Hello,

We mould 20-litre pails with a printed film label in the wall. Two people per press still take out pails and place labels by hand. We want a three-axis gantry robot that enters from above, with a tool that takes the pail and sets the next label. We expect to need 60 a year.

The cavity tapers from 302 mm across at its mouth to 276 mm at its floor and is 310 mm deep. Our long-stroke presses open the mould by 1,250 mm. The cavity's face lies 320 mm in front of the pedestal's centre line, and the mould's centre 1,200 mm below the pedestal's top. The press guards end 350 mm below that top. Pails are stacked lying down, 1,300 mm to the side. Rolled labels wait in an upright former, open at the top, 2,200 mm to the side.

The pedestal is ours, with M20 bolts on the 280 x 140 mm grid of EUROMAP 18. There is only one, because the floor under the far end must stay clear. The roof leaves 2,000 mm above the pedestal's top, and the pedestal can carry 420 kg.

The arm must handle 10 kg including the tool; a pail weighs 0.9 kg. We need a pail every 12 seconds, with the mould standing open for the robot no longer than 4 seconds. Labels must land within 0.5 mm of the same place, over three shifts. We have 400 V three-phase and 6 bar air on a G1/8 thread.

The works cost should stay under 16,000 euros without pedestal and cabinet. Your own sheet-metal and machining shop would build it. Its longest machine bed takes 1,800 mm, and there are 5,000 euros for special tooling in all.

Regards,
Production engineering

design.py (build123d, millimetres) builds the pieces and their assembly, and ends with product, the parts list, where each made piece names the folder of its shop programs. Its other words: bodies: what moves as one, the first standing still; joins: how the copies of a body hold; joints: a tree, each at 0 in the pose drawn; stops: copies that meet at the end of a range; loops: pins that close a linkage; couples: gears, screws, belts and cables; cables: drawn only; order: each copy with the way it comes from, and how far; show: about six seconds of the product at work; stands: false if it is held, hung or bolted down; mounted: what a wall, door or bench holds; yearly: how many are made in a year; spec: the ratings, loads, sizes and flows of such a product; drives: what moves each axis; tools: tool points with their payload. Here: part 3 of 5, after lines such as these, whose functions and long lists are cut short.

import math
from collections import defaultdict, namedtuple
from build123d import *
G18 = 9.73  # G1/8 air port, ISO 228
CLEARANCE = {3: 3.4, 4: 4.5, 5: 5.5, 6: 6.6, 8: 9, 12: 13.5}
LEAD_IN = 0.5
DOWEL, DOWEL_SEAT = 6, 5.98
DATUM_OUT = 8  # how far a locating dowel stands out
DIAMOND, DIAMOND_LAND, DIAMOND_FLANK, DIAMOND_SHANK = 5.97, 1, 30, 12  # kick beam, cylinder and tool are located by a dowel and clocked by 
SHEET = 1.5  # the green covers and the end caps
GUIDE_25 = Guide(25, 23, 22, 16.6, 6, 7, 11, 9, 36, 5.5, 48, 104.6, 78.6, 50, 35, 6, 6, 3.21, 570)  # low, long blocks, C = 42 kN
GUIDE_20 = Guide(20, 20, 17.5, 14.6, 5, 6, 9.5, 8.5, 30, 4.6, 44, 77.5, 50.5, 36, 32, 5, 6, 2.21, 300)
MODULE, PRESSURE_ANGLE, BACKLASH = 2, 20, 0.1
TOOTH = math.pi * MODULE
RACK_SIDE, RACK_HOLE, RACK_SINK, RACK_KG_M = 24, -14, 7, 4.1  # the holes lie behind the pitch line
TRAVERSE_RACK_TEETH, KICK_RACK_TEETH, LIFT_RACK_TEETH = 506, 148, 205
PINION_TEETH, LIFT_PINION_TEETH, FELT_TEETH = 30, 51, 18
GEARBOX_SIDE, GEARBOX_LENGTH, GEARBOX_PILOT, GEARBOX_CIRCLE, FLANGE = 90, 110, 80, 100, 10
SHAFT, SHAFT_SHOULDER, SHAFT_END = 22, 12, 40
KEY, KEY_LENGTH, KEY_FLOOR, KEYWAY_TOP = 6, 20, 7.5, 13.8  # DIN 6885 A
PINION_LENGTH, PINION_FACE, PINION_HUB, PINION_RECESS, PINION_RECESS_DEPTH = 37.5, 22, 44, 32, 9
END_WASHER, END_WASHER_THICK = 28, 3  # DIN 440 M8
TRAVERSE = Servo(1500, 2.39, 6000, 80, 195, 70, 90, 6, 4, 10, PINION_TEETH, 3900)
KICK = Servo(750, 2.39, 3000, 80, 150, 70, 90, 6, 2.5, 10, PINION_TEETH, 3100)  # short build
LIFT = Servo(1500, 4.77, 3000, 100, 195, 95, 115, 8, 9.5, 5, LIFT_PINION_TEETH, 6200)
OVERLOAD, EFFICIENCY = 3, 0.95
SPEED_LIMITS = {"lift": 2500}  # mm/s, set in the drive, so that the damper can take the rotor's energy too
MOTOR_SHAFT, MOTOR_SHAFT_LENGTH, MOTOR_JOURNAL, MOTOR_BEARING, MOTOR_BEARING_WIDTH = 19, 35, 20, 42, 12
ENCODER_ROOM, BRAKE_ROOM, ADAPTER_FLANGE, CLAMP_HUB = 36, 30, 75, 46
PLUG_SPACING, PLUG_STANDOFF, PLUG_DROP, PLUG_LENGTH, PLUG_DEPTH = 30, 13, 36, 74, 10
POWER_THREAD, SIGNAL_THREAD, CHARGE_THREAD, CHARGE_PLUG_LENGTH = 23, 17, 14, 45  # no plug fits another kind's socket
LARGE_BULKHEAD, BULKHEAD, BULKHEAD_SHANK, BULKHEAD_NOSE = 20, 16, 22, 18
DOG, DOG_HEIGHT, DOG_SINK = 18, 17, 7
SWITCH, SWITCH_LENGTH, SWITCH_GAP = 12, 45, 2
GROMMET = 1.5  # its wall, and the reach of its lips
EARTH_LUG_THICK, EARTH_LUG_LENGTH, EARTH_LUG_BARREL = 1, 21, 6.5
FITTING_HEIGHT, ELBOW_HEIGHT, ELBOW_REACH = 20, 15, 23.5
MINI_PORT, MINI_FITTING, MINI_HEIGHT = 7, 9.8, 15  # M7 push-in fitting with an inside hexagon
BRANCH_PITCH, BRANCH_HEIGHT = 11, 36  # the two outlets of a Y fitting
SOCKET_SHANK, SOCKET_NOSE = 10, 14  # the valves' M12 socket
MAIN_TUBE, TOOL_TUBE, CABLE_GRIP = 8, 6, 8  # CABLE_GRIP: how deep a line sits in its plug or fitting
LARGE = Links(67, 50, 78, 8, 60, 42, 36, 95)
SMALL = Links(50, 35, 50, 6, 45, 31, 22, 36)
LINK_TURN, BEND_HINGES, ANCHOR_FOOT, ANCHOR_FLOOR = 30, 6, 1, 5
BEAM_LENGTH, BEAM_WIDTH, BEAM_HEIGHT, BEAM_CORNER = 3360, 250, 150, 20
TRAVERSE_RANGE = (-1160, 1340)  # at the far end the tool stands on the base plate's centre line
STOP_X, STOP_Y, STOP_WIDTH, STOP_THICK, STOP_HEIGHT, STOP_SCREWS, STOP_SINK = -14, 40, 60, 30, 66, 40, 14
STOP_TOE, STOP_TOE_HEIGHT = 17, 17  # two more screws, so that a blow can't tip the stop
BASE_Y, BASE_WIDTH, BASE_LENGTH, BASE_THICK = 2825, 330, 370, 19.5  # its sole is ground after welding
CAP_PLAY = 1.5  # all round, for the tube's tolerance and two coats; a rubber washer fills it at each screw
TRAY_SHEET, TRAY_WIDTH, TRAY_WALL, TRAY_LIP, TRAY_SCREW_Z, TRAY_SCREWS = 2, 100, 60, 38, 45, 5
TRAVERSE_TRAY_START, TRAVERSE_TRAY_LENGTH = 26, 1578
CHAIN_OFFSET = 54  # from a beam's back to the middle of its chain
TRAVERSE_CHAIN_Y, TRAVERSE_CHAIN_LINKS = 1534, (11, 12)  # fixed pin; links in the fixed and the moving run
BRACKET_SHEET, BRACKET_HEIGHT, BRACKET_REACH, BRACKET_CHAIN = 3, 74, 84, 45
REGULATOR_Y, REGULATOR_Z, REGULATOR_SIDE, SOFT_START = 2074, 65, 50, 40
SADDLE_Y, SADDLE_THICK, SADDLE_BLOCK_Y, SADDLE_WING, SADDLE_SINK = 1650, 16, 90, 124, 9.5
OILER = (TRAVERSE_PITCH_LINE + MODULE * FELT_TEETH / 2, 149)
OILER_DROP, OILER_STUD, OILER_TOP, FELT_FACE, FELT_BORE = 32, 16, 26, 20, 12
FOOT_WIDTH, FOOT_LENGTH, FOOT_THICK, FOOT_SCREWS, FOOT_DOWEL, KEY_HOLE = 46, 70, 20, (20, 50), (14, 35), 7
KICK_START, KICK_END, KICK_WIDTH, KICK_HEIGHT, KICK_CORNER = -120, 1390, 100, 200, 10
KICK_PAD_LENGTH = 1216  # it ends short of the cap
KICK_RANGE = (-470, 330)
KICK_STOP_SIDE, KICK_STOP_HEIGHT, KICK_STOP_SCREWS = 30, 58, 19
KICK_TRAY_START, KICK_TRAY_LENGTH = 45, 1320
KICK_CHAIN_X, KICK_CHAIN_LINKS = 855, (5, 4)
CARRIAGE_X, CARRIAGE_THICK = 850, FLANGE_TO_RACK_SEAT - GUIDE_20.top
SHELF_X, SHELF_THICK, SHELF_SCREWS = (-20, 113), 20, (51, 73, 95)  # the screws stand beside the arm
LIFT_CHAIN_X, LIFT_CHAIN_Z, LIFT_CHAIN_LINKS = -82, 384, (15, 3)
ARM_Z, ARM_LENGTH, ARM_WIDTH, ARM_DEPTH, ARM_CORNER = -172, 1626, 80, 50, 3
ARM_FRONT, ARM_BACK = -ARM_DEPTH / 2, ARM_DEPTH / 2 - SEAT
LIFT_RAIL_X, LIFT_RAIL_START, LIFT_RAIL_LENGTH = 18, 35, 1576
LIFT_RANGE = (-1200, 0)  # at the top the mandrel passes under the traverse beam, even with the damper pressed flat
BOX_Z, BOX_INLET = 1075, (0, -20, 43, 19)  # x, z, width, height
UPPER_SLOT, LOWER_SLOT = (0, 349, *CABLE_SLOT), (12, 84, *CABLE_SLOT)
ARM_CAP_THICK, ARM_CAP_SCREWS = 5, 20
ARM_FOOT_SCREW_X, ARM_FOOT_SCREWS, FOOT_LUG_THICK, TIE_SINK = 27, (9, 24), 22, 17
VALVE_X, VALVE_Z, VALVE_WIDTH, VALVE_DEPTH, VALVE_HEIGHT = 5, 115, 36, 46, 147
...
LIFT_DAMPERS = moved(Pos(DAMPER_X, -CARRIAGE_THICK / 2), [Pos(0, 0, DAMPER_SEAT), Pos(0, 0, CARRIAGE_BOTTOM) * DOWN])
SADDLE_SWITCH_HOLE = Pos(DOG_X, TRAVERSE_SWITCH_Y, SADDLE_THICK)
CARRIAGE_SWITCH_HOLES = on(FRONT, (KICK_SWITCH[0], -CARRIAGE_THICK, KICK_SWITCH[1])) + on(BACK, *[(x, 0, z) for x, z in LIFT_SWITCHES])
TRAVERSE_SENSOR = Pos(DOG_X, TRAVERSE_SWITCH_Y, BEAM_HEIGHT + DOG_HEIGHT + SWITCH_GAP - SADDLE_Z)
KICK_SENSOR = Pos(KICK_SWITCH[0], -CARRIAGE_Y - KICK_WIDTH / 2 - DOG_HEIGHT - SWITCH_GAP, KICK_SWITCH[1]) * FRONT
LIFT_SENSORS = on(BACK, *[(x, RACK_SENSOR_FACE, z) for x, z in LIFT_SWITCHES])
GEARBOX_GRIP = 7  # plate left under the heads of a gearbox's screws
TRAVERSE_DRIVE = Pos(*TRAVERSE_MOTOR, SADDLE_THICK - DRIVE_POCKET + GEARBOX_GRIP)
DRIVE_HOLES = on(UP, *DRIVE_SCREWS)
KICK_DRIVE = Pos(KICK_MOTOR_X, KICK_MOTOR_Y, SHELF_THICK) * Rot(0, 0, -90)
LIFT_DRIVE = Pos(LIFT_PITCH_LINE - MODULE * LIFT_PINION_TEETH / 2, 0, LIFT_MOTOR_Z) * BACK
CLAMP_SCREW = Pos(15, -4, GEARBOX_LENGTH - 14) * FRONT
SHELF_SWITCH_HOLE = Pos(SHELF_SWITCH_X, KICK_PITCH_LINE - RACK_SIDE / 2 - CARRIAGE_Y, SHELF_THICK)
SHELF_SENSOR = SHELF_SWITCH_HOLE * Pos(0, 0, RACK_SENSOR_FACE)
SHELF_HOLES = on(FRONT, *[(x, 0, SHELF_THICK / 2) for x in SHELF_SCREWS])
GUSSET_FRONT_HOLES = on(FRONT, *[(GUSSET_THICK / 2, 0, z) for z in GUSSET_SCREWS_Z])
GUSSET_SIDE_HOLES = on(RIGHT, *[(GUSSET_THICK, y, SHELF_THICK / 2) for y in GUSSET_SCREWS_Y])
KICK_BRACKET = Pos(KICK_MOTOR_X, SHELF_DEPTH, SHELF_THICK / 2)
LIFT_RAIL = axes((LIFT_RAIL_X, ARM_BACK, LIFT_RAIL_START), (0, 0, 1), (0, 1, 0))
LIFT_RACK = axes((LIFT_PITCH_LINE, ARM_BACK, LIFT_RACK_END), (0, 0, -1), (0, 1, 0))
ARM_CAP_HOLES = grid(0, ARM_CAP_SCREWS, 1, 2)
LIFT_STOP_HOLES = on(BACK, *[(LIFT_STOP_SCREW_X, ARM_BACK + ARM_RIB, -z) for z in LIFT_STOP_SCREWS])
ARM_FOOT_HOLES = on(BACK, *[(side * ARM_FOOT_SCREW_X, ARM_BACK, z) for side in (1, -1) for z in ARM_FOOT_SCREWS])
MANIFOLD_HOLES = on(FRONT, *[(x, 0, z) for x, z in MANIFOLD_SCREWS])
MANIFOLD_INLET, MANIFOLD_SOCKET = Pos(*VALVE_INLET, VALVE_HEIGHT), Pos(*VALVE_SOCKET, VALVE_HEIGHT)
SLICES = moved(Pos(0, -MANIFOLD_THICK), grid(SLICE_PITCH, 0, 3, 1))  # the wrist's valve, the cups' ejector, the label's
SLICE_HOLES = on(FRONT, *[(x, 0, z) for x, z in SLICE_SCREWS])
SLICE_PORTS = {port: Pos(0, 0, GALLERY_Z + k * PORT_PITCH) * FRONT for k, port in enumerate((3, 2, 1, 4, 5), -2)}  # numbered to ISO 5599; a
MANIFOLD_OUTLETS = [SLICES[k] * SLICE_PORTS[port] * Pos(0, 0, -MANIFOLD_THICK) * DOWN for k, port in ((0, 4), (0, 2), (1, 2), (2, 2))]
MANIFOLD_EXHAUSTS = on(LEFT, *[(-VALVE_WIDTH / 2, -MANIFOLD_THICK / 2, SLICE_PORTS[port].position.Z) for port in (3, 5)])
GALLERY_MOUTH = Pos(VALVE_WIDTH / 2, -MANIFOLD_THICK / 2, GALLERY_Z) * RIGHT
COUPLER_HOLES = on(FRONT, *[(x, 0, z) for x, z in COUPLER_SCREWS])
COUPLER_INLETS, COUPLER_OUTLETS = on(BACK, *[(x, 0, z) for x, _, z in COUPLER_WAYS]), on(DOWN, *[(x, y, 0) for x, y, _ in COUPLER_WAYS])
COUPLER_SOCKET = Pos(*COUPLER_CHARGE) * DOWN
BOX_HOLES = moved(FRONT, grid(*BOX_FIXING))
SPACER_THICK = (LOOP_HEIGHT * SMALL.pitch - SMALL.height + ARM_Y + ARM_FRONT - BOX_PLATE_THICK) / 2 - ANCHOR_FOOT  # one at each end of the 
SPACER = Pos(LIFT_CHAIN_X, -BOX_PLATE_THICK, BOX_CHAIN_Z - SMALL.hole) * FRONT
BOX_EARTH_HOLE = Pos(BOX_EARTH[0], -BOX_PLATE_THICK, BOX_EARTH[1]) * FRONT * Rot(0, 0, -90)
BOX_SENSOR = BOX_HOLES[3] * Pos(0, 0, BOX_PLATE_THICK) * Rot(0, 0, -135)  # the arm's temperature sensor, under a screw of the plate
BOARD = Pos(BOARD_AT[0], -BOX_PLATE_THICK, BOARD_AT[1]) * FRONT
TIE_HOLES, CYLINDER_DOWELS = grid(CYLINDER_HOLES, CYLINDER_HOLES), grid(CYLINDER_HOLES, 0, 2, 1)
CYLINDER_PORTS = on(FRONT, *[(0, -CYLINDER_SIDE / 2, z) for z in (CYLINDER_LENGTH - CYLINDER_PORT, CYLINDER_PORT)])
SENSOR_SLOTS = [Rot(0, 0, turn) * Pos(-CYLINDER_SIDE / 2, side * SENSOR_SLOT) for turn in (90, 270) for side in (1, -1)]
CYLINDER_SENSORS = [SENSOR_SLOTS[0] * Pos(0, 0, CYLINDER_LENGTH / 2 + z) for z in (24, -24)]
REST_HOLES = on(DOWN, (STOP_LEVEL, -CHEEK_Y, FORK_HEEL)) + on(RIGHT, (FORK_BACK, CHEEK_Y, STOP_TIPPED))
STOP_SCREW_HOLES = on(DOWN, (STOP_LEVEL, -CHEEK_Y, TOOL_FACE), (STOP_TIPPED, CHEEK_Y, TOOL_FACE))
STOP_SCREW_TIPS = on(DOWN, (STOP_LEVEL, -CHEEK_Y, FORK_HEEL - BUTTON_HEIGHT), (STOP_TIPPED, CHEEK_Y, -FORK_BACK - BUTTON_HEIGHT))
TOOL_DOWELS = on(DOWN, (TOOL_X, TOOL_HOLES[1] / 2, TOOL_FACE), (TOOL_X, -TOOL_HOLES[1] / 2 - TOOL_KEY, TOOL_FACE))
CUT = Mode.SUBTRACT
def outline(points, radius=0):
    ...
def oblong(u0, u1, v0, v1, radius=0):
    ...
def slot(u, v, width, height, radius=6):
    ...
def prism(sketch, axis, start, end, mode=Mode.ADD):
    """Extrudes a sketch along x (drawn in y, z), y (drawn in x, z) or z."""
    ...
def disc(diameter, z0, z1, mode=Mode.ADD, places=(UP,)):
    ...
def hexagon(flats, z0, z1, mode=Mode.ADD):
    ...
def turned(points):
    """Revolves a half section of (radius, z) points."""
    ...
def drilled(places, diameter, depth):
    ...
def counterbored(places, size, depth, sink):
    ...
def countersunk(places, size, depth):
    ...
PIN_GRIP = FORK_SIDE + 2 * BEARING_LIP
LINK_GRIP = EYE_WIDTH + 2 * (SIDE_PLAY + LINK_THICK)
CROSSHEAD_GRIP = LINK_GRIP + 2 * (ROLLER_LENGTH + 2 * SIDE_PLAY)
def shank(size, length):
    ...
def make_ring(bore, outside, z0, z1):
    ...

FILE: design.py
def make_felt_axle():
    with BuildPart() as axle:
        disc(OILER_STUD, 0, OILER_TOP)
        hexagon(22, FELT_FACE - OILER_DROP, 0)
        disc(FELT_BORE, -OILER_DROP, 0)
        disc(18, -OILER_DROP - 1.5, -OILER_DROP)
        disc(3, FELT_FACE / 2 - OILER_DROP, OILER_TOP, CUT)
        drilled([Pos(0, 0, OILER_TOP)], G18, 9)
        drilled(on(RIGHT, (FELT_BORE / 2, 0, FELT_FACE / 2 + 2 - OILER_DROP)), 2, FELT_BORE)
    return axle.part


def make_lubricator():
    with BuildPart() as cartridge:
        turned([(0, -7), (G18 / 2, -7), (G18 / 2, 0), (9, 0), (9, 8), (19, 18), (19, 56), (16, 60), (0, 60)])
    return cartridge.part


# ---------------------------------------------------------------- bought: servo drives
def key_shape(width, z0, z1, mode=Mode.ADD):
    middle = -(SHAFT_SHOULDER + SHAFT_END) / 2
    prism(oblong(-width / 2, width / 2, middle - KEY_LENGTH / 2, middle + KEY_LENGTH / 2, KEY / 2 - 0.1), "x", z0, z1, mode)


def make_key():
    with BuildPart() as key:
        key_shape(KEY, KEY_FLOOR, KEY_FLOOR + KEY)
    return key.part


def square(side, z0, z1):
    prism(oblong(-side / 2, side / 2, -side / 2, side / 2, 6), "z", z0, z1)


def motor_holes(servo):
    return moved(Pos(0, 0, GEARBOX_LENGTH), circle(servo.circle))


def make_gearbox(servo):
    with BuildPart() as housing:
        disc(GEARBOX_PILOT - 0.03, -FLANGE, ADAPTER_FLANGE)
        chamfer(housing.edges().group_by(Axis.Z)[0], LEAD_IN)
        square(GEARBOX_SIDE, 0, FLANGE)
        square(servo.side, ADAPTER_FLANGE, GEARBOX_LENGTH)
        disc(30.1, -FLANGE, 25, CUT)  # output bearings and lip seal
        disc(66, 25, 62, CUT)  # ring gear
        disc(40.1, 62, GEARBOX_LENGTH, CUT)  # input bearing
        disc(CLAMP_HUB + 4, ADAPTER_FLANGE, GEARBOX_LENGTH, CUT)
        disc(servo.pilot, GEARBOX_LENGTH - 4, GEARBOX_LENGTH, CUT)
        disc(13, 0, servo.side, CUT, [CLAMP_SCREW])  # the way in for the key
        drilled(moved(DOWN, circle(GEARBOX_CIRCLE)), 6, FLANGE)
        drilled(motor_holes(servo), servo.screw, 16)
    return housing.part


def make_gearbox_output():
    with BuildPart() as carrier:
        turned([*shank(SHAFT - 0.01, SHAFT_END), (SHAFT / 2 - 0.005, -SHAFT_SHOULDER), (15, -SHAFT_SHOULDER), (15, 25.3), (31, 25.3), (31, 60), (0, 60)])
        disc(17, 40, 60, CUT)  # the planets run round the sun here
        key_shape(KEY - 0.02, KEY_FLOOR, SHAFT, CUT)  # keyway P9
        disc(8, -SHAFT_END, 19 - SHAFT_END, CUT)
    return carrier.part


def make_gearbox_input():
    with BuildPart() as sun:
        disc(16, 41, 63)
        disc(40, 63, GEARBOX_LENGTH - 6)
        disc(CLAMP_HUB, ADAPTER_FLANGE + 5, GEARBOX_LENGTH - 6)
        disc(MOTOR_SHAFT, GEARBOX_LENGTH - MOTOR_SHAFT_LENGTH - 2, GEARBOX_LENGTH, CUT)
        prism(oblong(0, 25, -0.75, 0.75), "z", GEARBOX_LENGTH - 28, GEARBOX_LENGTH, CUT)  # the clamping hub's slit
        counterbored(sunk([CLAMP_SCREW], -20), 6, 24, 20)
        drilled([CLAMP_SCREW], 6, CLAMP_HUB)
    return sun.part


def stator_end(servo):
    return servo.length - ENCODER_ROOM - MOTOR_BEARING_WIDTH - 4 - BRAKE_ROOM


def motor_sockets(servo):
    """The encoder's and the power socket; their plugs point along the motor, toward its flange."""
    return moved(Pos(0, -servo.side / 2 - PLUG_STANDOFF, servo.length - PLUG_DROP), grid(PLUG_SPACING, 0, 2, 1))


def make_motor(servo):
    shield, corner = servo.length - ENCODER_ROOM, servo.circle / math.sqrt(8) - servo.screw - 1
    with BuildPart() as housing:
        square(servo.side - 2, FLANGE, shield)
        square(servo.side, shield, servo.length)
        chamfer(housing.edges().group_by(Axis.Z)[-1], 2)
        for turn in range(0, 360, 90):
            prism(Rot(0, 0, turn) * oblong(corner, servo.side, corner, servo.side, servo.screw + 1), "z", FLANGE, servo.length, CUT)
        square(servo.side, 0, FLANGE)
        disc(servo.pilot - 0.03, -3, 0)
        for socket in motor_sockets(servo):
            x, y, z = socket.position
            prism(oblong(y - 12, y + PLUG_STANDOFF + 12, z, z + 28, 2), "x", x - 11.7, x + 11.7)
        for socket, thread in zip(motor_sockets(servo), (SIGNAL_THREAD, POWER_THREAD)):
            disc(thread, -PLUG_DEPTH, 0, places=[socket])
        disc(MOTOR_JOURNAL + 0.4, -3, shield, CUT)
        disc(MOTOR_BEARING, 2, shield, CUT)
        disc(servo.side - 12, 2 + MOTOR_BEARING_WIDTH, shield - MOTOR_BEARING_WIDTH, CUT)
        disc(56, shield, servo.length - 4, CUT)
        drilled(sunk(circle(servo.circle), -FLANGE), CLEARANCE[servo.screw], FLANGE)
    return housing.part


def make_stator(servo):
    return make_ring(servo.side / 2 + 1, servo.side - 12, 17, stator_end(servo))


def make_brake(servo):
    return make_ring(MOTOR_JOURNAL + 0.4, servo.side - 12, stator_end(servo) + 8, stator_end(servo) + BRAKE_ROOM)


def make_encoder(servo):
    return make_ring(10.2, 50, servo.length - ENCODER_ROOM, servo.length - 12)


def make_motor_bearing():
    return make_ring(MOTOR_JOURNAL + 0.04, MOTOR_BEARING, 0, MOTOR_BEARING_WIDTH)


def make_rotor(servo):
    with BuildPart() as rotor:
        disc(MOTOR_SHAFT, -MOTOR_SHAFT_LENGTH, -3)
        chamfer(rotor.edges().group_by(Axis.Z)[0], LEAD_IN)
        disc(MOTOR_JOURNAL, -3, servo.length - ENCODER_ROOM - 0.3)
        disc(servo.side / 2, 2.3 + MOTOR_BEARING_WIDTH, stator_end(servo) - 5)  # the magnets
        disc(10, 0, servo.length - 14)
    return rotor.part


# ---------------------------------------------------------------- bought: energy chains
def chain_plates(links, layer, x, x0, x1, free):
    """One layer of both side plates: an eye about x, and a web from x0 to x1 that clears the neighbour's eye."""
    radius, y = links.height / 2, links.width / 2
    y0, y1 = {"outer": (y - links.wall / 2, y), "inner": (y - links.wall, y - links.wall / 2)}[layer]
    play = SIDE_PLAY * (layer == "inner")
    with BuildSketch() as web:
        Polygon((x0, -radius), (x1, -radius), (x1, radius), (x0, radius), align=None)
        with Locations(*[(hinge, 0) for hinge in free]):
            Circle(radius + 0.4, mode=CUT)
    with BuildSketch() as eye:
        if x is not None:
            Polygon((x0, -radius), (x1, -radius), (x1, radius), (x0, radius), align=None)
            with Locations((x, 0)):
                Circle(radius + 2, mode=Mode.INTERSECT)
                Circle(radius)
    return [(sketch, *sorted((side * a, side * b))) for side in (1, -1) for sketch, a, b in ((web.sketch, y0, y1), (eye.sketch if x is not None else None, y0, y1 - play)) if sketch]


def chain_piece(links, bore, pin, x0, x1):
    """Side plates with bores in the outer layer at one hinge, and pins on the inner layer at the other."""
    hinges, y, size = [x for x in (bore, pin) if x is not None], links.width / 2, 0.3 * links.height
    for sketch, start, end in chain_plates(links, "outer", bore, x0, x1, hinges) + chain_plates(links, "inner", pin, x0, x1, hinges):
        prism(sketch, "y", start, end)
    if bore is not None:
        drilled(on(FRONT, (bore, -y, 0)), size + 0.2, links.width)
    if pin is not None:
        disc(size, -links.wall, -0.5, places=on(FRONT, (pin, -y, 0)) + on(BACK, (pin, y, 0)))


def make_chain_link(links):
    relief, z, y = links.height / 6, links.height / 2, links.width / 2 - links.wall
    with BuildPart() as link:
        chain_piece(links, 0, links.pitch, relief, links.pitch - relief)
        for side in (1, -1):
            prism(oblong(0.34 * links.pitch, 0.66 * links.pitch, *sorted((side * z, side * (z - 4)))), "y", -y, y)  # cross bars
    return link.part


def make_chain_anchor(links, way):
    """The chain's end bracket: way is -1 at the fixed end, 1 at the moving one."""
    z, y = -links.height / 2 - ANCHOR_FOOT, links.width / 2
    with BuildPart() as anchor:
        chain_piece(links, 0 if way > 0 else None, 0 if way < 0 else None, *sorted((way * links.height / 6, way * links.anchor)))
        prism(oblong(*sorted((way * (links.height / 2 + 1), way * links.anchor)), -y, y), "z", z, z + ANCHOR_FLOOR)
        countersunk(sunk(anchor_holes(links, way * links.hole), -z - ANCHOR_FLOOR), 5, ANCHOR_FLOOR)
    return anchor.part


# ---------------------------------------------------------------- bought: electrics and air
def make_plug(size, outside, length, cable):
    r = outside / 2
    with BuildPart() as plug:
        turned([(0, 0), (r, 0), (r, -16), (r - 1, -17), (r - 1, 16 - length), (r, 15 - length), (r, 6 - length), (cable / 2 + 2, -length), (0, -length)][::-1])
        disc(size, -PLUG_DEPTH, 0, CUT)
        disc(cable + 0.5, -length, 12 - length, CUT)
    return plug.part


def make_bulkhead(size, nose, bore, for_air=False):
    with BuildPart() as socket:
        hexagon(size + 4, 0, 4)
        disc(size, -BULKHEAD_SHANK, 0)
        disc(nose, 4, BULKHEAD_NOSE)
        disc(bore if for_air else nose - 4, 6, BULKHEAD_NOSE, CUT)
        disc(bore, -BULKHEAD_SHANK, 6 if for_air else -10, CUT)
    return socket.part


def make_earth_lug(bore=4.4):
    with BuildPart() as lug:
        disc(10, 0, EARTH_LUG_THICK)
        prism(oblong(0, 10, -2, 2), "z", 0, EARTH_LUG_THICK)
        disc(EARTH_LUG_BARREL, 8 - EARTH_LUG_LENGTH, 0, places=[EARTH_LUG_MOUTH])
        drilled([EARTH_LUG_MOUTH], bore, 10)
        disc(5.3, 0, EARTH_LUG_THICK, CUT)
    return lug.part


def make_grommet(width, height, wall):
    def ring(grown):
        return slot(0, 0, width + 2 * grown, height + 2 * grown, 6 + grown)

    with BuildPart() as grommet:
        prism(ring(0), "z", -wall, 0)
        prism(ring(GROMMET), "z", 0, GROMMET)
        prism(ring(GROMMET / 2), "z", -wall - GROMMET, -wall)
        prism(ring(-GROMMET), "z", -wall - GROMMET, GROMMET, CUT)
    return grommet.part


def make_seal(bore):
    with BuildPart() as seal:  # round, as before it is squeezed
        Torus(bore / 2 - SEAL_ROOM + SEAL_CORD / 2, SEAL_CORD / 2)
    return seal.part


def make_switch():
    with BuildPart() as switch:
        disc(SWITCH, 0, SWITCH_LENGTH)
        chamfer(switch.edges().group_by(Axis.Z)[0], LEAD_IN)
    return switch.part


def make_charging_pin():
    """A needle in a cup, flush with the sleeve, on a potted series resistor."""
    r = CHARGE_PIN / 2
    with BuildPart() as pin:
        turned([*shank(CHARGE_PIN, CHARGE_PIN_LENGTH), (r, 0), (r - 0.8, 0), (r - 0.8, -3), (0.5, -3), (0, -0.3)])
    return pin.part


def make_nipple(barbs):
    """A barbed elbow or tee, whose thin branch opens into a vacuum groove."""
    mouths = moved(Pos(0, 0, -NIPPLE_LENGTH), sunk([LEFT, RIGHT][:barbs], -BARB_LENGTH))
    with BuildPart() as nipple:
        disc(NIPPLE, -NIPPLE_LENGTH, 0)
        disc(BARB, -BARB_LENGTH - BARB / 2, 0, places=mouths)
        disc(NIPPLE_BORE, -NIPPLE_LENGTH, 0, CUT)
        drilled(mouths, BARB - 1.2, BARB_LENGTH + 1)
    return nipple.part


def make_fitting(tube):
    with BuildPart() as fitting:
        disc(G18, -6, 0)
        hexagon(13, 0, 6)
        disc(tube + 5, 6, FITTING_HEIGHT)
        disc(5.6, -6, 4, CUT)
        disc(tube + 0.2, 4, FITTING_HEIGHT, CUT)
    return fitting.part


def make_mini_fitting():
    with BuildPart() as fitting:
        disc(MINI_PORT, -PORT_THREAD, 0)
        disc(MINI_FITTING, 0, MINI_HEIGHT)
        hexagon(4, -PORT_THREAD, 2, CUT)
        disc(TOOL_TUBE + 0.2, 2, MINI_HEIGHT, CUT)
    return fitting.part


BRANCHES = moved(Pos(0, 0, BRANCH_HEIGHT), grid(BRANCH_PITCH, 0, 2, 1))


def make_branch_fitting():
    with BuildPart() as fitting:
        disc(G18, -6, 0)
        hexagon(13, 0, 6)
        disc(BRANCH_PITCH, 6, 14)
        with BuildSketch(Plane.XY.offset(14)):
            SlotCenterToCenter(BRANCH_PITCH, BRANCH_PITCH + 1)
        extrude(amount=BRANCH_HEIGHT - 14)
        disc(5.6, -6, 20, CUT)
        prism(slot(0, 0, BRANCH_PITCH, 5, 0), "z", 16, 20, CUT)
        drilled(BRANCHES, TOOL_TUBE + 0.2, BRANCH_HEIGHT - 16)
    return fitting.part


def make_elbow():
    mouth = on(RIGHT, (ELBOW_REACH, 0, ELBOW_HEIGHT))
    with BuildPart() as elbow:
        disc(G18, -6, 0)
        hexagon(13, 0, 5)
        disc(15, 5, ELBOW_HEIGHT + 8)
        disc(14, -ELBOW_REACH, 0, places=mouth)
        disc(5.6, -6, ELBOW_HEIGHT, CUT)
        drilled(mouth, TOOL_TUBE + 0.2, ELBOW_REACH + 3)
    return elbow.part


def make_throttle():
    top = ELBOW_HEIGHT + 8
    with BuildPart() as throttle:
        add(make_elbow())
        disc(8, top - 1, top, CUT)
        prism(oblong(-0.5, 0.5, -3.5, 3.5), "z", top - 2.5, top, CUT)  # the slot of its needle
    return throttle.part


def make_port_plug():
    with BuildPart() as plug:
        disc(G18, -6, 0)
        disc(14, 0, 3)
        hexagon(5, -2, 3, CUT)
    return plug.part


def make_gallery_plug():
    with BuildPart() as plug:
        disc(5, 1 - PORT_THREAD, 0)
        disc(8, 0, 2.5)
        hexagon(2.5, 0, 2.5, CUT)
    return plug.part


def make_exhaust_silencer():
    with BuildPart() as silencer:
        disc(5, 1 - PORT_THREAD, 0)
        hexagon(8, 0, 3)
        disc(6.5, 3, 4)  # the sintered disc
        disc(3, 1 - PORT_THREAD, 2.5, CUT)
    return silencer.part


def make_valve_socket():
    with BuildPart() as socket:
        disc(BULKHEAD, -SOCKET_SHANK, 0)
        hexagon(18, 0, SOCKET_NOSE - PLUG_DEPTH)
        disc(12, 0, SOCKET_NOSE)
        disc(9, 6, SOCKET_NOSE, CUT)
        disc(11, -SOCKET_SHANK, -2, CUT)
    return socket.part


def make_regulator():
    half = REGULATOR_SIDE / 2
    with BuildPart() as regulator:
        prism(oblong(-REGULATOR_SIDE, 0, -half, half, 4), "z", -half, half)
        disc(34, half, half + 40, places=[Pos(-half, 0)])  # setting knob
        disc(40, -half - 70, -half, places=[Pos(-half, 0)])  # filter bowl
        fillet(regulator.edges().group_by(Axis.Z)[0], 12)
        prism(oblong(1 - REGULATOR_SIDE, -1, -half - SOFT_START, 0, 4), "z", -half, half)  # soft-start valve and pressure switch
        disc(12, half, half + 14, places=[Pos(-half, -half - SOFT_START / 2)])  # their M12 socket
        drilled([REGULATOR_INLET, REGULATOR_OUTLET], G18, 9)
        counterbored(sunk(REGULATOR_HOLES, -REGULATOR_SIDE), 5, REGULATOR_SIDE, 22)
    return regulator.part


def slice_box(depth, height, mode=Mode.ADD):
    front = MANIFOLD_THICK - VALVE_DEPTH
    prism(oblong(-SLICE_WIDTH / 2, SLICE_WIDTH / 2, front, front + depth), "z", 0, height, mode)


def make_slice(ports):
    """A valve or an ejector for a sub-base, with its gasket."""
    depth = VALVE_DEPTH - MANIFOLD_THICK
    with BuildPart() as body:
        slice_box(depth, SLICE_LENGTH)
        slice_box(*SLICE_END, CUT)
        drilled([SLICE_PORTS[port] * DOWN for port in ports], GALLERY, 8)
        drilled(sunk([SLICE_PORTS[2], SLICE_PORTS[4]], -depth), 5, 1.5)  # manual overrides
        drilled(sunk(SLICE_HOLES, -depth), CLEARANCE[3], depth)
    return body.part


def make_slice_end():
    """The valve's pilot coils, or an ejector's silencer. The lower of the two screws goes through it."""
    with BuildPart() as end:
        slice_box(*SLICE_END)
        chamfer(end.edges().group_by(Axis.Y)[0], LEAD_IN)
        drilled(sunk(SLICE_HOLES[:1], MANIFOLD_THICK - VALVE_DEPTH), CLEARANCE[3], SLICE_END[0])
    return end.part


def switch_section():
    """The T-slot in which a cylinder's sensors sit."""
    half = [(0, 2.6), (1.5, 2.6), (1.5, 3.2), (4.5, 3.2)]
    return outline([(x, -y) for x, y in half] + half[::-1])


def make_cylinder():
    cap = 2 * CYLINDER_PORT
    with BuildPart() as body:
        square(CYLINDER_SIDE, 0, cap)
        square(CYLINDER_SIDE - 0.6, cap, CYLINDER_LENGTH - cap)
        square(CYLINDER_SIDE, CYLINDER_LENGTH - cap, CYLINDER_LENGTH)
        for place in SENSOR_SLOTS:
            prism(place * switch_section(), "z", cap, CYLINDER_LENGTH - cap, CUT)
        disc(6.8, 0, CYLINDER_LENGTH, CUT, TIE_HOLES)
        drilled(CYLINDER_PORTS, G18, 7.5)
        disc(ROD + 0.2, 0, cap, CUT)
        disc(CYLINDER_BORE, cap, CYLINDER_LENGTH - cap, CUT)
        drilled(moved(DOWN, CYLINDER_DOWELS) + sunk(CYLINDER_DOWELS, -CYLINDER_LENGTH), DOWEL, DATUM_OUT + 1)
    return body.part

def make_cylinder_rod():
    top = CYLINDER_LENGTH - 2 * CYLINDER_PORT - 0.5
    with BuildPart() as rod:
        disc(ROD, -ROD_OUT, top)
        disc(CYLINDER_BORE - 0.2, CYLINDER_STROKE + 2 * CYLINDER_PORT - 0.5, top)  # the piston
        disc(10, -ROD_OUT, 16 - ROD_OUT, CUT)
    return rod.part


def make_cylinder_switch():
    with BuildPart() as switch:
        prism(switch_section(), "z", -11, 11)
    return switch.part


def make_eye_bolt():
    with BuildPart() as bolt:
        Cylinder(EYE / 2, EYE_WIDTH, rotation=(90, 0, 0))
        disc(10, 0, 35)
        Cylinder(LINK_PIN / 2, EYE_WIDTH, rotation=(90, 0, 0), mode=CUT)
    return bolt.part


def make_bearing_outer():
    with BuildPart() as ring:
        disc(BEARING, BEARING_LIP - BEARING_WIDTH, 0)
        disc(BEARING_FLANGE, 0, BEARING_LIP)
        disc(BEARING_RACE + 0.1, -BEARING_WIDTH, BEARING_LIP, CUT)
    return ring.part


def make_rest_button():
    with BuildPart() as button:
        turned([*shank(DOWEL, BUTTON_SHANK), (DOWEL / 2, 0), (BUTTON / 2, 0), (BUTTON / 2, BUTTON_HEIGHT), (0, BUTTON_HEIGHT)])
    return button.part


def make_cup_fitting():
    with BuildPart() as fitting:
        disc(G18, -7.5, 0)
        hexagon(14, 0, 5)
        disc(7, 5, 10)
        disc(4.5, -7.5, 10, CUT)
    return fitting.part


def make_suction_cup():
    with BuildPart() as cup:
        turned([(3.5, 5), (9, 5), (9, 10), (30, 18), (18, 26), (30, 38), (28, 38), (15.5, 26), (26, 18), (6, 11), (3.5, 11)])
    return cup.part


# ---------------------------------------------------------------- assembly: each copy's place and body, in the order of building
PLACES, BODIES = defaultdict(list), defaultdict(list)
JOINS, JOINTS, LOOPS, COUPLES = [], [], [], []
X, Y, Z = Vector(1, 0, 0), Vector(0, 1, 0), Vector(0, 0, 1)


def point(place):
    return [round(value, 3) for value in place.position]


def normal(place):
    return [round(value, 6) for value in Plane(place).z_dir]


def copies(piece, body, frame, places=(UP,)):
    names = [f"{piece}-{len(PLACES[piece]) + k + 1}" for k in range(len(places))]
    PLACES[piece] += moved(frame, places)
    BODIES[body] += names
    return names


def put(names, way=Z, travel=60):
    return [{"put": names, "from": list(way), "travel": travel}]


def fit(piece, body, frame, places=(UP,), sink=0, travel=80):
    """Screws, pins and the like, each brought in along its own axis."""
    steps = defaultdict(list)
    for place in sunk(places, sink):
        steps[tuple(normal(frame * place))] += copies(piece, body, frame, [place])
    return [step for way, names in steps.items() for step in put(names, way, travel)]


def locating_pins(dowel, body, frame, holes, sink):
    """A dowel and a diamond pin, which is pressed in with its lands square to the line from the dowel, within 2 degrees."""
    line = (holes[1].inverse() * holes[0]).position
    turned = holes[1] * Rot(0, 0, math.degrees(math.atan2(-line.Y, -line.X)))
    return fit(dowel, body, frame, holes[:1], sink) + fit("Diamond pin", body, frame, [turned], DIAMOND_SHANK)


def group(name, steps, way, travel):
    return [{"group": name, "steps": steps}, *put([f"@{name}"], way, travel)]


def joined(how, host, names):
    JOINS.extend([name, host, how] for name in names)
    return names


def seated(how, host, steps):
    joined(how, host, [name for step in steps for name in step["put"]])
    return steps


def joint(name, kind, body, moves, place, **more):
    JOINTS.append({"name": name, "type": kind, "on": body, "moves": moves, "at": point(place), "axis": normal(place), **more})


def weldment(first, others):
    """Welded along the seams and ground flush before it is coated; others: (copies, the way they come from)."""
    return put(first) + [step for names, way in others for step in put(joined("weld", first[0], names), way)]


def blocks(name, body, frame, places, way, travel):
    return [step for place in places for step in put(copies(f"{name} block", body, frame, [place]) + copies(f"{name} block wipers", body, frame, [place]), way, travel)]


def welded(hosts, piece, body, frame, places, way):
    names = copies(piece, body, frame, places)
    for host in hosts:
        joined("weld", host, names)
    return [step for name in names for step in put([name], way)]


def end_cap(name, body, frame, holes):
    rim = copies(f"{name} cap rim", body, frame)
    steps = weldment(copies(f"{name} cap face", body, frame), [(rim, normal(frame * DOWN))])
    steps += seated("glue", rim[0], fit("Cap washer", body, frame, [hole * DOWN for hole in holes], CAP_PLAY, 20))
    return group(rim[0].lower(), steps, normal(frame), 60) + fit("Button screw M5x10", body, frame, holes, -CAP_PLAY - SHEET)


def plugged(socket, nose=PLUG_DEPTH):
    """The place of a plug that is screwed onto a socket's nose."""
    return socket * Pos(0, 0, nose - PLUG_DEPTH) * DOWN


def meshed(rack, centre, teeth):
    """The place of a pinion on that centre, turned so that its teeth fall into the rack's gaps."""
    along, out, up = (rack.inverse() * centre).position
    return rack * Pos(along, out, up) * Rot(0, 0, -90 - 360 * along / (teeth * TOOTH))


def rolls(name, body, axis, way, rack, at, teeth, between):
    joint(name, "hinge", body, name, at)
    COUPLES.append({"follows": name, "drive": axis, "ratio": -360 * round(Plane(rack).x_dir.dot(way)) / (teeth * TOOTH), "between": between})


class Drive:
    """One servo axis: motor, planetary gearbox, and the pinion that runs on the rack."""

    def __init__(self, axis, servo, body, flange, rack, way):
        self.axis, self.name, self.servo, self.body, self.flange, self.rack, self.way = axis, axis.title(), servo, body, flange, rack, way
        self.shaft, self.motor_at = meshed(rack, flange, servo.teeth), flange * Pos(0, 0, GEARBOX_LENGTH)
        self.output, self.rotor = f"{axis} pinion", f"{axis} rotor"

    def gearbox(self):
        unit = [*copies(f"{self.name} gearbox", self.body, self.flange), *copies(f"{self.name} gearbox input", self.rotor, self.flange),
                *copies(f"{self.name} gearbox output", self.output, self.shaft)]
        key = joined("press", unit[2], copies("Key", self.output, self.shaft))
        joint(self.rotor, "hinge", self.body, self.rotor, self.motor_at)
        COUPLES.append({"follows": self.rotor, "drive": self.output, "ratio": self.servo.ratio, "between": unit[1:], "unit": True})
        return [*group(f"{self.axis} gearbox", put(unit) + put(key, normal(self.shaft * RIGHT), 20), normal(self.flange), 80),
                *fit("Cap screw M6x16", self.body, self.flange * DOWN, circle(GEARBOX_CIRCLE), -GEARBOX_GRIP)]

    def pinion(self, piece):
        end = self.shaft * Pos(0, 0, -SHAFT_SHOULDER - PINION_LENGTH)
        wheel = copies(piece, self.output, end)
        rolls(self.output, self.body, self.axis, self.way, self.rack, self.flange, self.servo.teeth, [wheel[0], f"{self.name} rack-1"])
        return [*put(wheel, normal(end * DOWN)), *fit("End washer", self.output, end, [DOWN], PINION_RECESS_DEPTH),
                *fit("Button screw M8x20", self.output, end, [DOWN], PINION_RECESS_DEPTH - END_WASHER_THICK)]

    def motor(self):
        parts = ["", " stator", " encoder", " brake"]
        seats = [Pos(0, 0, z) for z in (2, self.servo.length - ENCODER_ROOM - MOTOR_BEARING_WIDTH)]
        unit = [name for part in parts for name in copies(f"{self.name} motor{part}", self.body, self.motor_at)]
        unit += copies(f"{self.name} motor bearing", self.body, self.motor_at, seats) + copies(f"{self.name} motor rotor", self.rotor, self.motor_at)
        screw = {6: "Cap screw M6x20", 8: "Cap screw M8x20"}[self.servo.screw]
        return [*put(unit, normal(self.flange), 60), *fit(screw, self.body, self.flange, motor_holes(self.servo), -FLANGE, 230),
                *fit("Cap screw M6x16", self.rotor, self.flange, [CLAMP_SCREW], travel=70),
                *[step for plug, socket in zip(("Plug M17", "Plug M23"), motor_sockets(self.servo))
                  for step in put(copies(plug, self.body, self.motor_at, [socket]), normal(self.flange * DOWN), 30)]]

    def rating(self):
        servo = self.servo
        force = servo.torque * servo.ratio * EFFICIENCY * 2000 / (MODULE * servo.teeth)
        return {"joint": self.axis, "by": [f"{self.name} motor-1", f"{self.name} motor rotor-1"], "rated": int(force), "peak": int(OVERLOAD * force),
                "speed": min(int(servo.rpm / 60 / servo.ratio * servo.teeth * TOOTH), SPEED_LIMITS.get(self.axis, math.inf)), "brake": bool(servo.brake)}


class Chain:
    """An energy chain. Its frame stands on the fixed pin, x along the fixed run, z toward the moving run."""

    def __init__(self, axis, size, links, frame, runs, bodies, way):
        self.axis, self.size, self.links, self.frame, self.fixed = axis, size, links, frame, runs[0]
        self.count = sum(runs) + BEND_HINGES - 1
        self.bodies = [bodies[0], *[f"{axis} link {k + 1}" for k in range(self.count)], f"{axis} chain end", bodies[1]]
        self.stride = 2 * links.pitch * round(Plane(frame).x_dir.dot(way))  # the axis's travel while the bend rolls on by one link
        self.pins, pin = [], frame
        for k in range(self.count + 1):
            pin = pin * Rot(0, -self.turn(k), 0)
            self.pins.append(pin)
            pin = pin * Pos(links.pitch, 0)

    def turn(self, k, rolled=0):
        return LINK_TURN * (0 <= k - self.fixed - rolled < BEND_HINGES)

    def build(self, fixed_side):
        names = copies(f"{self.size} chain fixed end", self.bodies[0], self.frame * fixed_side)
        for k, pin in enumerate(self.pins[:-1]):
            names += copies(f"{self.size} chain link", self.bodies[k + 1], pin)
            joint(self.bodies[k + 1], "hinge", *self.bodies[k:k + 2], pin * FRONT, range=[-self.turn(k) - 0.5, LINK_TURN + 0.5 - self.turn(k)], limp=True)
        names += copies(f"{self.size} chain moving end", self.bodies[-2], self.pins[-1] * DOWN)
        joint(self.bodies[-2], "hinge", *self.bodies[-3:-1], self.pins[-1] * FRONT, range=[-LINK_TURN, LINK_TURN], limp=True)
        for screw, z in zip(self.feet(-1, DOWN), (ANCHOR_FLOOR, -2 * ANCHOR_FLOOR)):
            LOOPS.append({"between": self.bodies[-2:], "at": point(screw * Pos(0, 0, z)), "axis": normal(screw)})
        return [{"put": [name], "in_place": "opened"} for name in names]

    def feet(self, end, side):
        """The screw holes under an end bracket: end is 0 for the fixed one, -1 for the moving one."""
        return moved(self.pins[end] * side * Pos(0, 0, -self.links.height / 2 - ANCHOR_FOOT), anchor_holes(self.links, self.links.hole * (1 if end else -1)))

    def bolted(self, end, side, sheet):
        body, feet = self.bodies[end], self.feet(end, side)
        return fit("Countersunk screw M5x16", body, UP, feet, -ANCHOR_FLOOR, 110) + fit("Lock nut M5", body, UP, [foot * DOWN for foot in feet], -sheet, 15)

    def pose(self, rolled, hinges):
        return {self.axis: rolled * self.stride, **{self.bodies[k + 1]: self.turn(k, rolled) - self.turn(k) for k in hinges}}

    def lane(self, y, z):
        """A cable's way from the fixed end's mouth, through every link, to the moving end's."""
        stations = [self.frame * Pos(-self.links.anchor, 0), *[pin * Pos(self.links.pitch / 2, 0) for pin in self.pins[:-1]], self.pins[-1] * Pos(self.links.anchor, 0)]
        return [[body, point(at * Pos(0, y, z)), normal(at * RIGHT)] for body, at in zip(self.bodies, stations)]


def link_lean(crank_x):
    return math.asin((CYLINDER_X - crank_x) / LINK_CENTRES)


def wrist_torque(crank_x, crank_z):
    """N m that the cylinder pulls with, while the crank's pin stands there."""
    return int(CYLINDER_PULL * (crank_z * math.tan(link_lean(crank_x)) - crank_x) / 1000)


joint("traverse", "slide", "base", "saddle", SADDLE_AT * BACK, range=TRAVERSE_RANGE)
joint("kick", "slide", "saddle", "carriage", CARRIAGE_AT * RIGHT, range=KICK_RANGE)
joint("lift", "slide", "carriage", "arm", CARRIAGE_AT * Pos(0, ARM_Y), range=LIFT_RANGE)
joint("wrist", "hinge", "arm", "tool", WRIST_AT * FRONT, range=[0, 90])
CRANK_PIN_AT, ROD_PIN_AT = WRIST_AT * Pos(CRANK_X, 0, CRANK_Z), WRIST_AT * Pos(CYLINDER_X, 0, CRANK_Z + LINK_CENTRES * math.cos(link_lean(CRANK_X)))
joint("wrist rod", "slide", "arm", "wrist rod", CYLINDER_AT * DOWN, range=[-0.5, CYLINDER_STROKE - 0.5])
joint("wrist link", "hinge", "wrist rod", "wrist link", ROD_PIN_AT * FRONT)
LOOPS.append({"between": ["wrist link", "tool"], "at": point(CRANK_PIN_AT), "axis": list(Y)})

TRAVERSE_AXIS = Drive("traverse", TRAVERSE, "saddle", SADDLE_AT * TRAVERSE_DRIVE, BEAM_AT * TRAVERSE_RACK, Y)
KICK_AXIS = Drive("kick", KICK, "carriage", SHELF_AT * KICK_DRIVE, KICK_AT * KICK_RACK, X)
LIFT_AXIS = Drive("lift", LIFT, "carriage", CARRIAGE_AT * LIFT_DRIVE, ARM_AT * LIFT_RACK, -Z)
TRAVERSE_CHAIN = Chain("traverse", "Large", LARGE, BEAM_AT * axes((-BEAM_WIDTH / 2 - CHAIN_OFFSET, TRAVERSE_CHAIN_Y, TRAVERSE_CHAIN_Z), -Y, Z), TRAVERSE_CHAIN_LINKS, ("base", "saddle"), Y)
KICK_CHAIN = Chain("kick", "Large", LARGE, KICK_AT * Pos(KICK_CHAIN_X, KICK_WIDTH / 2 + CHAIN_OFFSET, KICK_CHAIN_Z), KICK_CHAIN_LINKS, ("saddle", "carriage"), X)
LIFT_CHAIN = Chain("lift", "Small", SMALL, CARRIAGE_AT * axes((LIFT_CHAIN_X, SPACER_THICK + ANCHOR_FOOT + SMALL.height / 2, LIFT_CHAIN_Z), Z, -Y), LIFT_CHAIN_LINKS, ("carriage", "arm"), Z)


def build_base():
    body, at = "base", BEAM_AT
    beam = ["Traverse beam-1"]
    sockets = {"Bulkhead M23": PANEL_SOCKETS[:3], "Bulkhead M17": PANEL_SOCKETS[3:6], "Bulkhead M12": PANEL_SOCKETS[6:10],
               "Air bulkhead": PANEL_SOCKETS[10:11], "Charging bulkhead": PANEL_SOCKETS[11:]}
    panel = [
        *put(copies("Connector bracket", body, PANEL_AT)),
        *[step for piece, places in sockets.items() for step in fit(piece, body, PANEL_AT, places)],
        *fit("Panel nut M20", body, PANEL_AT, [place * DOWN for place in PANEL_SOCKETS[:3]], -BRACKET_SHEET),
        *fit("Panel nut M16", body, PANEL_AT, [place * DOWN for place in PANEL_SOCKETS[3:]], -BRACKET_SHEET),
    ]
    return [
        *weldment(copies("Base plate", body, at * Pos(0, BASE_Y)), [(copies("Traverse beam", body, at), Z)]),
        *welded([*beam, "Base plate-1"], "Base rib", body, at, RIBS[:2], X),
        *welded([*beam, "Base plate-1"], "Base rib", body, at, RIBS[2:], -X),
        *seated("weld", beam[0], fit("Diaphragm", body, at, DIAPHRAGMS)),
        *welded(beam, "Traverse rail pad", body, at, TRAVERSE_RAIL_PADS, Z),  # stitched, side by side in turn; the beam is then straightened
        *welded(beam, "Traverse rack pad", body, at, TRAVERSE_RACK_PADS, Z),
        *fit("Traverse rail", body, at, TRAVERSE_RAILS),
        *fit("Cap screw M6x25", body, at, TRAVERSE_RAIL_HOLES, GUIDE_25.sink - GUIDE_25.height),
        *fit("Traverse rack", body, at, [TRAVERSE_RACK]),
        *fit("Cap screw M6x30", body, at, TRAVERSE_RACK_HOLES, RACK_SINK - RACK_SIDE),
        *fit("Switch dog", body, at, TRAVERSE_DOGS),
        *fit("Cap screw M6x16", body, at, TRAVERSE_DOGS, DOG_SINK - DOG_HEIGHT),
        *blocks("Traverse", "saddle", SADDLE_AT, SADDLE_BLOCKS, Y, 1900),
        *fit("Traverse stop", body, at, STOPS),
        *fit("Cap screw M8x60", body, at, STOP_HOLES, STOP_SINK - STOP_HEIGHT),
        *fit("Cap screw M8x25", body, at, [stop * hole for stop in STOPS for hole in STOP_TOE_HOLES], -STOP_TOE_HEIGHT),
        *fit("Buffer", body, at, [stop * STOP_BUFFER for stop in STOPS]),
        *[step for cap in BEAM_CAPS for step in end_cap("Traverse", body, at * cap, BEAM_CAP_HOLES)],
        *put(copies("Traverse tray", body, at * TRAVERSE_TRAY), -X),
        *fit("Button screw M5x10", body, at * TRAVERSE_TRAY, tray_holes(TRAVERSE_TRAY_LENGTH), -TRAY_SHEET),
        *group("connectors", panel, -X, 60),
        *fit("Cap screw M6x12", body, PANEL_AT, PANEL_HOLES, -BRACKET_SHEET),
        *put(copies("Filter regulator", body, REGULATOR_AT), -X),
        *fit("Cap screw M5x35", body, REGULATOR_AT, REGULATOR_HOLES, 22 - REGULATOR_SIDE),
        *fit("Supply fitting", body, REGULATOR_AT, [REGULATOR_OUTLET], travel=30),
        *fit("Earth lug", body, at, EARTH_HOLES[:1]),
        *fit("Earth washer", body, at, EARTH_HOLES[1:]),
        *fit("Button screw M5x10", body, at, EARTH_HOLES, -EARTH_LUG_THICK),
    ]


def build_saddle():
    body, at = "saddle", SADDLE_AT
    felt = meshed(TRAVERSE_AXIS.rack, at * Pos(*OILER, SIDE_PLAY - OILER_DROP), FELT_TEETH)
    rolls("felt pinion", body, "traverse", Y, TRAVERSE_AXIS.rack, felt, FELT_TEETH, ["Felt pinion-1", "Traverse rack-1"])
    saddle = [
        *put(copies("Saddle", body, at)),
        *put(copies("Felt pinion axle", body, at * Pos(*OILER)) + copies("Felt pinion", "felt pinion", felt), -Z),
        *fit("Axle nut", body, at, [Pos(*OILER, SADDLE_THICK)]),
        *fit("Lubricator", body, at, [Pos(*OILER, OILER_TOP)]),
        *fit("Inductive switch", body, at, [TRAVERSE_SENSOR]),
        *fit("Switch nut", body, at, [SADDLE_SWITCH_HOLE]),
        *seated("press", "Saddle-1", locating_pins("Dowel 6x30", body, at, FOOT_DOWELS, 14)),
    ]
    beam = weldment(copies("Kick beam", body, KICK_AT), [(copies("Kick foot", body, at, FEET[:2]), Y), (copies("Kick foot", body, at, FEET[2:]), -Y)])
    beam += [
        *welded(["Kick beam-1"], "Kick rail pad", body, KICK_AT, rail_pads(KICK_RAILS[::-1], KICK_PAD_LENGTH), -Y),
        *welded(["Kick beam-1"], "Kick rack pad", body, KICK_AT, [KICK_RACK], Z),
        *fit("Kick rail", body, KICK_AT, KICK_RAILS),
        *fit("Cap screw M5x20", body, KICK_AT, KICK_RAIL_HOLES, GUIDE_20.sink - GUIDE_20.height),
        *fit("Kick rack", body, KICK_AT, [KICK_RACK]),
        *fit("Cap screw M6x30", body, KICK_AT * KICK_RACK, rack_holes(KICK_RACK_TEETH), RACK_SINK - RACK_SIDE),
        *fit("Switch dog", body, KICK_AT, KICK_DOG),
        *fit("Cap screw M6x16", body, KICK_AT, KICK_DOG, DOG_SINK - DOG_HEIGHT),
    ]
    return [
        *group("saddle", saddle, Z, 100),
        *fit("Cap screw M6x12", body, at, SADDLE_HOLES, SADDLE_SINK),
        *group("kick beam", beam, Z, 150),
        *fit("Cap screw M12x35", body, at, [foot * hole for foot in FEET for hole in FOOT_HOLES], -FOOT_THICK),
        *blocks("Kick", "carriage", CARRIAGE_AT, KICK_BLOCKS, X, 750),
        *fit("Kick stop", body, KICK_AT, KICK_STOP_PLACES),
        *fit("Cap screw M6x65", body, KICK_AT, KICK_STOP_HOLES, -KICK_STOP_HEIGHT),
        *fit("Buffer", body, KICK_AT * KICK_STOP_PLACES[0], [KICK_STOP_BUFFER]),
        *end_cap("Kick", body, KICK_AT * KICK_CAP, KICK_CAP_HOLES),
        *put(copies("Kick tray", body, KICK_AT * KICK_TRAY), Y),
        *fit("Button screw M5x10", body, KICK_AT * KICK_TRAY, tray_holes(KICK_TRAY_LENGTH), -TRAY_SHEET),
        *put(copies("Chain bracket", body, at * TRAVERSE_BRACKET), -X),
        *fit("Cap screw M6x16", body, at * TRAVERSE_BRACKET, BRACKET_HOLES, -BRACKET_SHEET),
        *group("traverse drive", put(copies("Drive plate", body, TRAVERSE_AXIS.flange)) + TRAVERSE_AXIS.gearbox() + TRAVERSE_AXIS.pinion("Pinion"), Z, 280),
        *fit("Cap screw M6x16", body, TRAVERSE_AXIS.flange, DRIVE_HOLES, travel=230),
        *TRAVERSE_AXIS.motor(),
    ]


def build_carriage():
    body, at = "carriage", CARRIAGE_AT
    gusset, front = SHELF_AT * Pos(SHELF_X[1], 0), Pos(0, -CARRIAGE_THICK)
    plate = [
        *put(copies("Carriage plate", body, at)),
        *seated("press", "Carriage plate-1", fit("Dowel 6x20", body, at, [hole * Pos(0, 0, DATUM_OUT) * DOWN for hole in LIFT_DATUM], travel=50)),
        *blocks("Lift", body, at, LIFT_BLOCKS, -Y, 40),  # pressed against the four dowels, which set them in line and give the mesh its distance
        *fit("Cap screw M5x20", body, at, LIFT_BLOCK_HOLES, BLOCK_SINK),
        *LIFT_AXIS.gearbox(),
        *fit("Inductive switch", body, at, [KICK_SENSOR, *LIFT_SENSORS]),
        *fit("Switch nut", body, at, CARRIAGE_SWITCH_HOLES),
        *fit("Buffer", body, at, [STRIKER_BUFFER]),
    ]
    shelf = [
        *put(copies("Motor shelf", body, SHELF_AT)),
        *put(copies("Gusset", body, gusset), X),
        *fit("Cap screw M6x16", body, gusset, GUSSET_SIDE_HOLES, 7),
        *fit("Inductive switch", body, SHELF_AT, [SHELF_SENSOR]),
        *fit("Switch nut", body, SHELF_AT, [SHELF_SWITCH_HOLE]),
        *KICK_AXIS.gearbox(),
        *KICK_AXIS.pinion("Pinion"),
        *put(copies("Chain bracket", body, SHELF_AT * KICK_BRACKET), Y),
        *fit("Cap screw M6x16", body, SHELF_AT * KICK_BRACKET, BRACKET_HOLES, -BRACKET_SHEET),
    ]
    return [
        *group("carriage", plate, -Y, 200),
        *fit("Cap screw M5x20", body, at, KICK_BLOCK_HOLES, BLOCK_SINK),
        *group("motor shelf", shelf, Z, 200),
        *fit("Cap screw M8x30", body, SHELF_AT * front, SHELF_HOLES, 9),
        *fit("Cap screw M6x25", body, gusset * front, GUSSET_FRONT_HOLES, 9),
        *fit("Damper", body, at, LIFT_DAMPERS, travel=15),
        *KICK_AXIS.motor(),
        *LIFT_AXIS.motor(),
    ]

def build_arm():
    body, at = "arm", ARM_AT
    top = at * Pos(0, 0, ARM_LENGTH)
    arm = [
        *put(copies("Arm", body, at)),
        *fit("Lift rail", body, at, [LIFT_RAIL]),
        *fit("Cap screw M5x16", body, at * LIFT_RAIL, rail_holes(LIFT_RAIL_LENGTH), GUIDE_20.sink - GUIDE_20.height),
        *fit("Lift rack", body, at, [LIFT_RACK]),
        *fit("Cap screw M6x25", body, at * LIFT_RACK, rack_holes(LIFT_RACK_TEETH), RACK_SINK - RACK_SIDE),
        *fit("Arm grommet", body, at, on(FRONT, *[(x, ARM_FRONT, z) for x, z, *_ in (UPPER_SLOT, LOWER_SLOT)])),
        *put(copies("Lift stop", body, top), Z, 100),
        *fit("Button screw M8x25", body, top, LIFT_STOP_HOLES),
        *put(copies("Arm cap", body, top)),
        *fit("Countersunk screw M5x16", body, top, ARM_CAP_HOLES, -ARM_CAP_THICK),
    ]
    manifold = [
        *put(copies("Valve manifold", body, VALVE_AT)),
        *fit("Mini fitting", body, VALVE_AT, MANIFOLD_OUTLETS),
        *fit("Gallery plug", body, VALVE_AT, [GALLERY_MOUTH]),
        *fit("Exhaust silencer", body, VALVE_AT, MANIFOLD_EXHAUSTS),
        *fit("Supply fitting", body, VALVE_AT, [MANIFOLD_INLET]),
        *fit("Valve socket", body, VALVE_AT, [MANIFOLD_SOCKET]),
    ]
    units = [("Wrist valve", "Wrist valve coils"), ("Ejector", "Ejector silencer"), ("Ejector", "Ejector silencer")]
    coupler = [
        *put(copies("Tool coupler", body, COUPLER_AT)),
        *fit("Mini fitting", body, COUPLER_AT, COUPLER_INLETS),
        *fit("Coupler socket", body, COUPLER_AT, [COUPLER_SOCKET]),
        *fit("Branch fitting", body, COUPLER_AT, COUPLER_OUTLETS[1:]),
        *fit("Push-in fitting", body, COUPLER_AT, COUPLER_OUTLETS[:1]),
    ]
    return [
        *group("arm", arm, Z, 650),
        *LIFT_AXIS.pinion("Lift pinion"),
        *group("manifold", manifold, -Y, 60),
        *fit("Cap screw M4x16", body, VALVE_AT, MANIFOLD_HOLES, MANIFOLD_SINK - MANIFOLD_THICK),
        *[step for unit, station in zip(units, SLICES) for step in put([name for piece in unit for name in copies(piece, body, VALVE_AT * station)], -Y)],
        *fit("Cap screw M3x35", body, VALVE_AT, [station * hole for station in SLICES for hole in SLICE_HOLES], MANIFOLD_THICK - VALVE_DEPTH),
        *put(copies("Plug M12", body, VALVE_PLUG)),
        *group("coupler", coupler, -Y, 60),
        *fit("Cap screw M4x40", body, COUPLER_AT, COUPLER_HOLES, COUPLER_SINK - COUPLER_DEPTH),
        *put(copies("Junction plate", body, BOX_AT), -Y),
        *fit("Button screw M5x16", body, BOX_AT, BOX_HOLES[:3], -BOX_PLATE_THICK),
        *fit("Temperature sensor", body, BOX_AT, [BOX_SENSOR]),
        *fit("Button screw M5x16", body, BOX_AT, BOX_HOLES[3:], -BOX_PLATE_THICK - EARTH_LUG_THICK),
        *fit("Junction grommet", body, BOX_AT, on(FRONT, (BOX_INLET[0], -BOX_PLATE_THICK, BOX_INLET[1]))),
        *fit("Earth lug", body, BOX_AT, [BOX_EARTH_HOLE]),
        *fit("Button screw M5x10", body, BOX_AT, [BOX_EARTH_HOLE], -EARTH_LUG_THICK),
        *fit("Standoff", body, BOX_AT * BOARD, grid(*BOARD_HOLES)),
        *fit("IO board", body, BOX_AT, [BOARD], -STANDOFF),
        *fit("Cap screw M3x6", body, BOX_AT * BOARD, grid(*BOARD_HOLES), -STANDOFF - BOARD_THICK),
        *fit("Chain spacer", body, BOX_AT, [SPACER]),
    ]


def cylinder_pins(cap):
    return locating_pins("Dowel 6x20", "arm", cap, CYLINDER_DOWELS, 20 - DATUM_OUT)


def build_wrist():
    at, sides = WRIST_AT, (FRONT, BACK)
    cheeks = sunk(sides, -FORK_SIDE / 2)
    links = [Rot(0, math.degrees(link_lean(CRANK_X)), 0) * Pos(0, 0, LINK_CENTRES / 2) * side * Rot(0, 0, 90) for side in sides]
    clip = (CLIP_THICK - GROOVE_WIDTH) / 2
    swivel = [
        *put(copies("Wrist swivel", "tool", at)),
        *seated("press", "Wrist swivel-1", fit("Crank bush", "tool", CRANK_PIN_AT, [FRONT]) + locating_pins("Dowel 6x20", "tool", at, TOOL_DOWELS, 11)),
        *fit("Wrist link", "wrist link", CRANK_PIN_AT, links, -EYE_WIDTH / 2 - SIDE_PLAY),
        *fit("Link pin", "wrist link", CRANK_PIN_AT, [FRONT], travel=40),
        *put(copies("E-clip", "wrist link", CRANK_PIN_AT, sunk(sides, clip - LINK_GRIP / 2)), -X, 25),
    ]
    cylinder = [  # the eye bolt is set and locked on the bench
        *put(copies("Wrist cylinder", "arm", CYLINDER_AT) + copies("Wrist cylinder rod", "wrist rod", CYLINDER_AT) + copies("Cylinder switch", "arm", CYLINDER_AT, CYLINDER_SENSORS)),
        *group("eye bolt", put(copies("Eye bolt", "wrist rod", ROD_PIN_AT)) + put(copies("Rod nut", "wrist rod", CYLINDER_AT * Pos(0, 0, -ROD_OUT) * DOWN)), -Z, 40),
    ]
    foot = [
        *put(copies("Arm foot", "arm", ARM_AT)),
        *seated("press", "Arm foot-1", cylinder_pins(CYLINDER_AT * Pos(0, 0, CYLINDER_LENGTH) * DOWN)),
    ]
    bearings = [(joined("press", "Wrist fork-1", copies("Wrist bearing", "arm", at, [cheek])) + copies("Wrist bearing inner", "tool", at, [cheek]), normal(cheek)) for cheek in cheeks]
    wrist = [
        *put(copies("Wrist fork", "arm", at)),
        *[step for names, way in bearings for step in put(names, way)],
        *seated("press", "Wrist fork-1", fit("Rest button", "arm", at, REST_HOLES) + cylinder_pins(CYLINDER_AT)),
        *group("swivel", swivel, -Z, 130),
        *put(copies("Wrist pin", "tool", at * BACK * Pos(0, 0, -PIN_GRIP / 2)), -Y, 90),
        *fit("Circlip", "tool", at, [BACK], clip - PIN_GRIP / 2),
        *fit("Set screw M6x8", "tool", at, [RIGHT], PIN_FLAT - PIN / 2 - 8),
        *group("cylinder", cylinder, Z, 80),
        *fit("Guide roller", "wrist rod", ROD_PIN_AT, sides, -LINK_GRIP / 2 - SIDE_PLAY, 50),
        *put(copies("Crosshead pin", "wrist rod", ROD_PIN_AT * BACK * Pos(0, 0, -CROSSHEAD_GRIP / 2)), -Y, 100),
        *put(copies("E-clip", "wrist rod", ROD_PIN_AT, sunk([BACK], clip - CROSSHEAD_GRIP / 2)), -X, 25),
        *fit("Set screw M8x30", "tool", at, STOP_SCREW_TIPS, -STOP_SCREW_LENGTH),
        *fit("Stop nut", "tool", at, STOP_SCREW_HOLES),
        *group("arm foot", foot, Z, 60),
        *fit("Cap screw M6x130", "arm", ARM_AT * Pos(WRIST_X + CYLINDER_X, 0), TIE_HOLES, TIE_SINK, 190),
        *fit("Throttle", "arm", CYLINDER_AT, CYLINDER_ELBOWS),
    ]
    return group("wrist", wrist, -Z, 100) + fit("Button screw M6x20", "arm", ARM_AT, ARM_FOOT_HOLES)
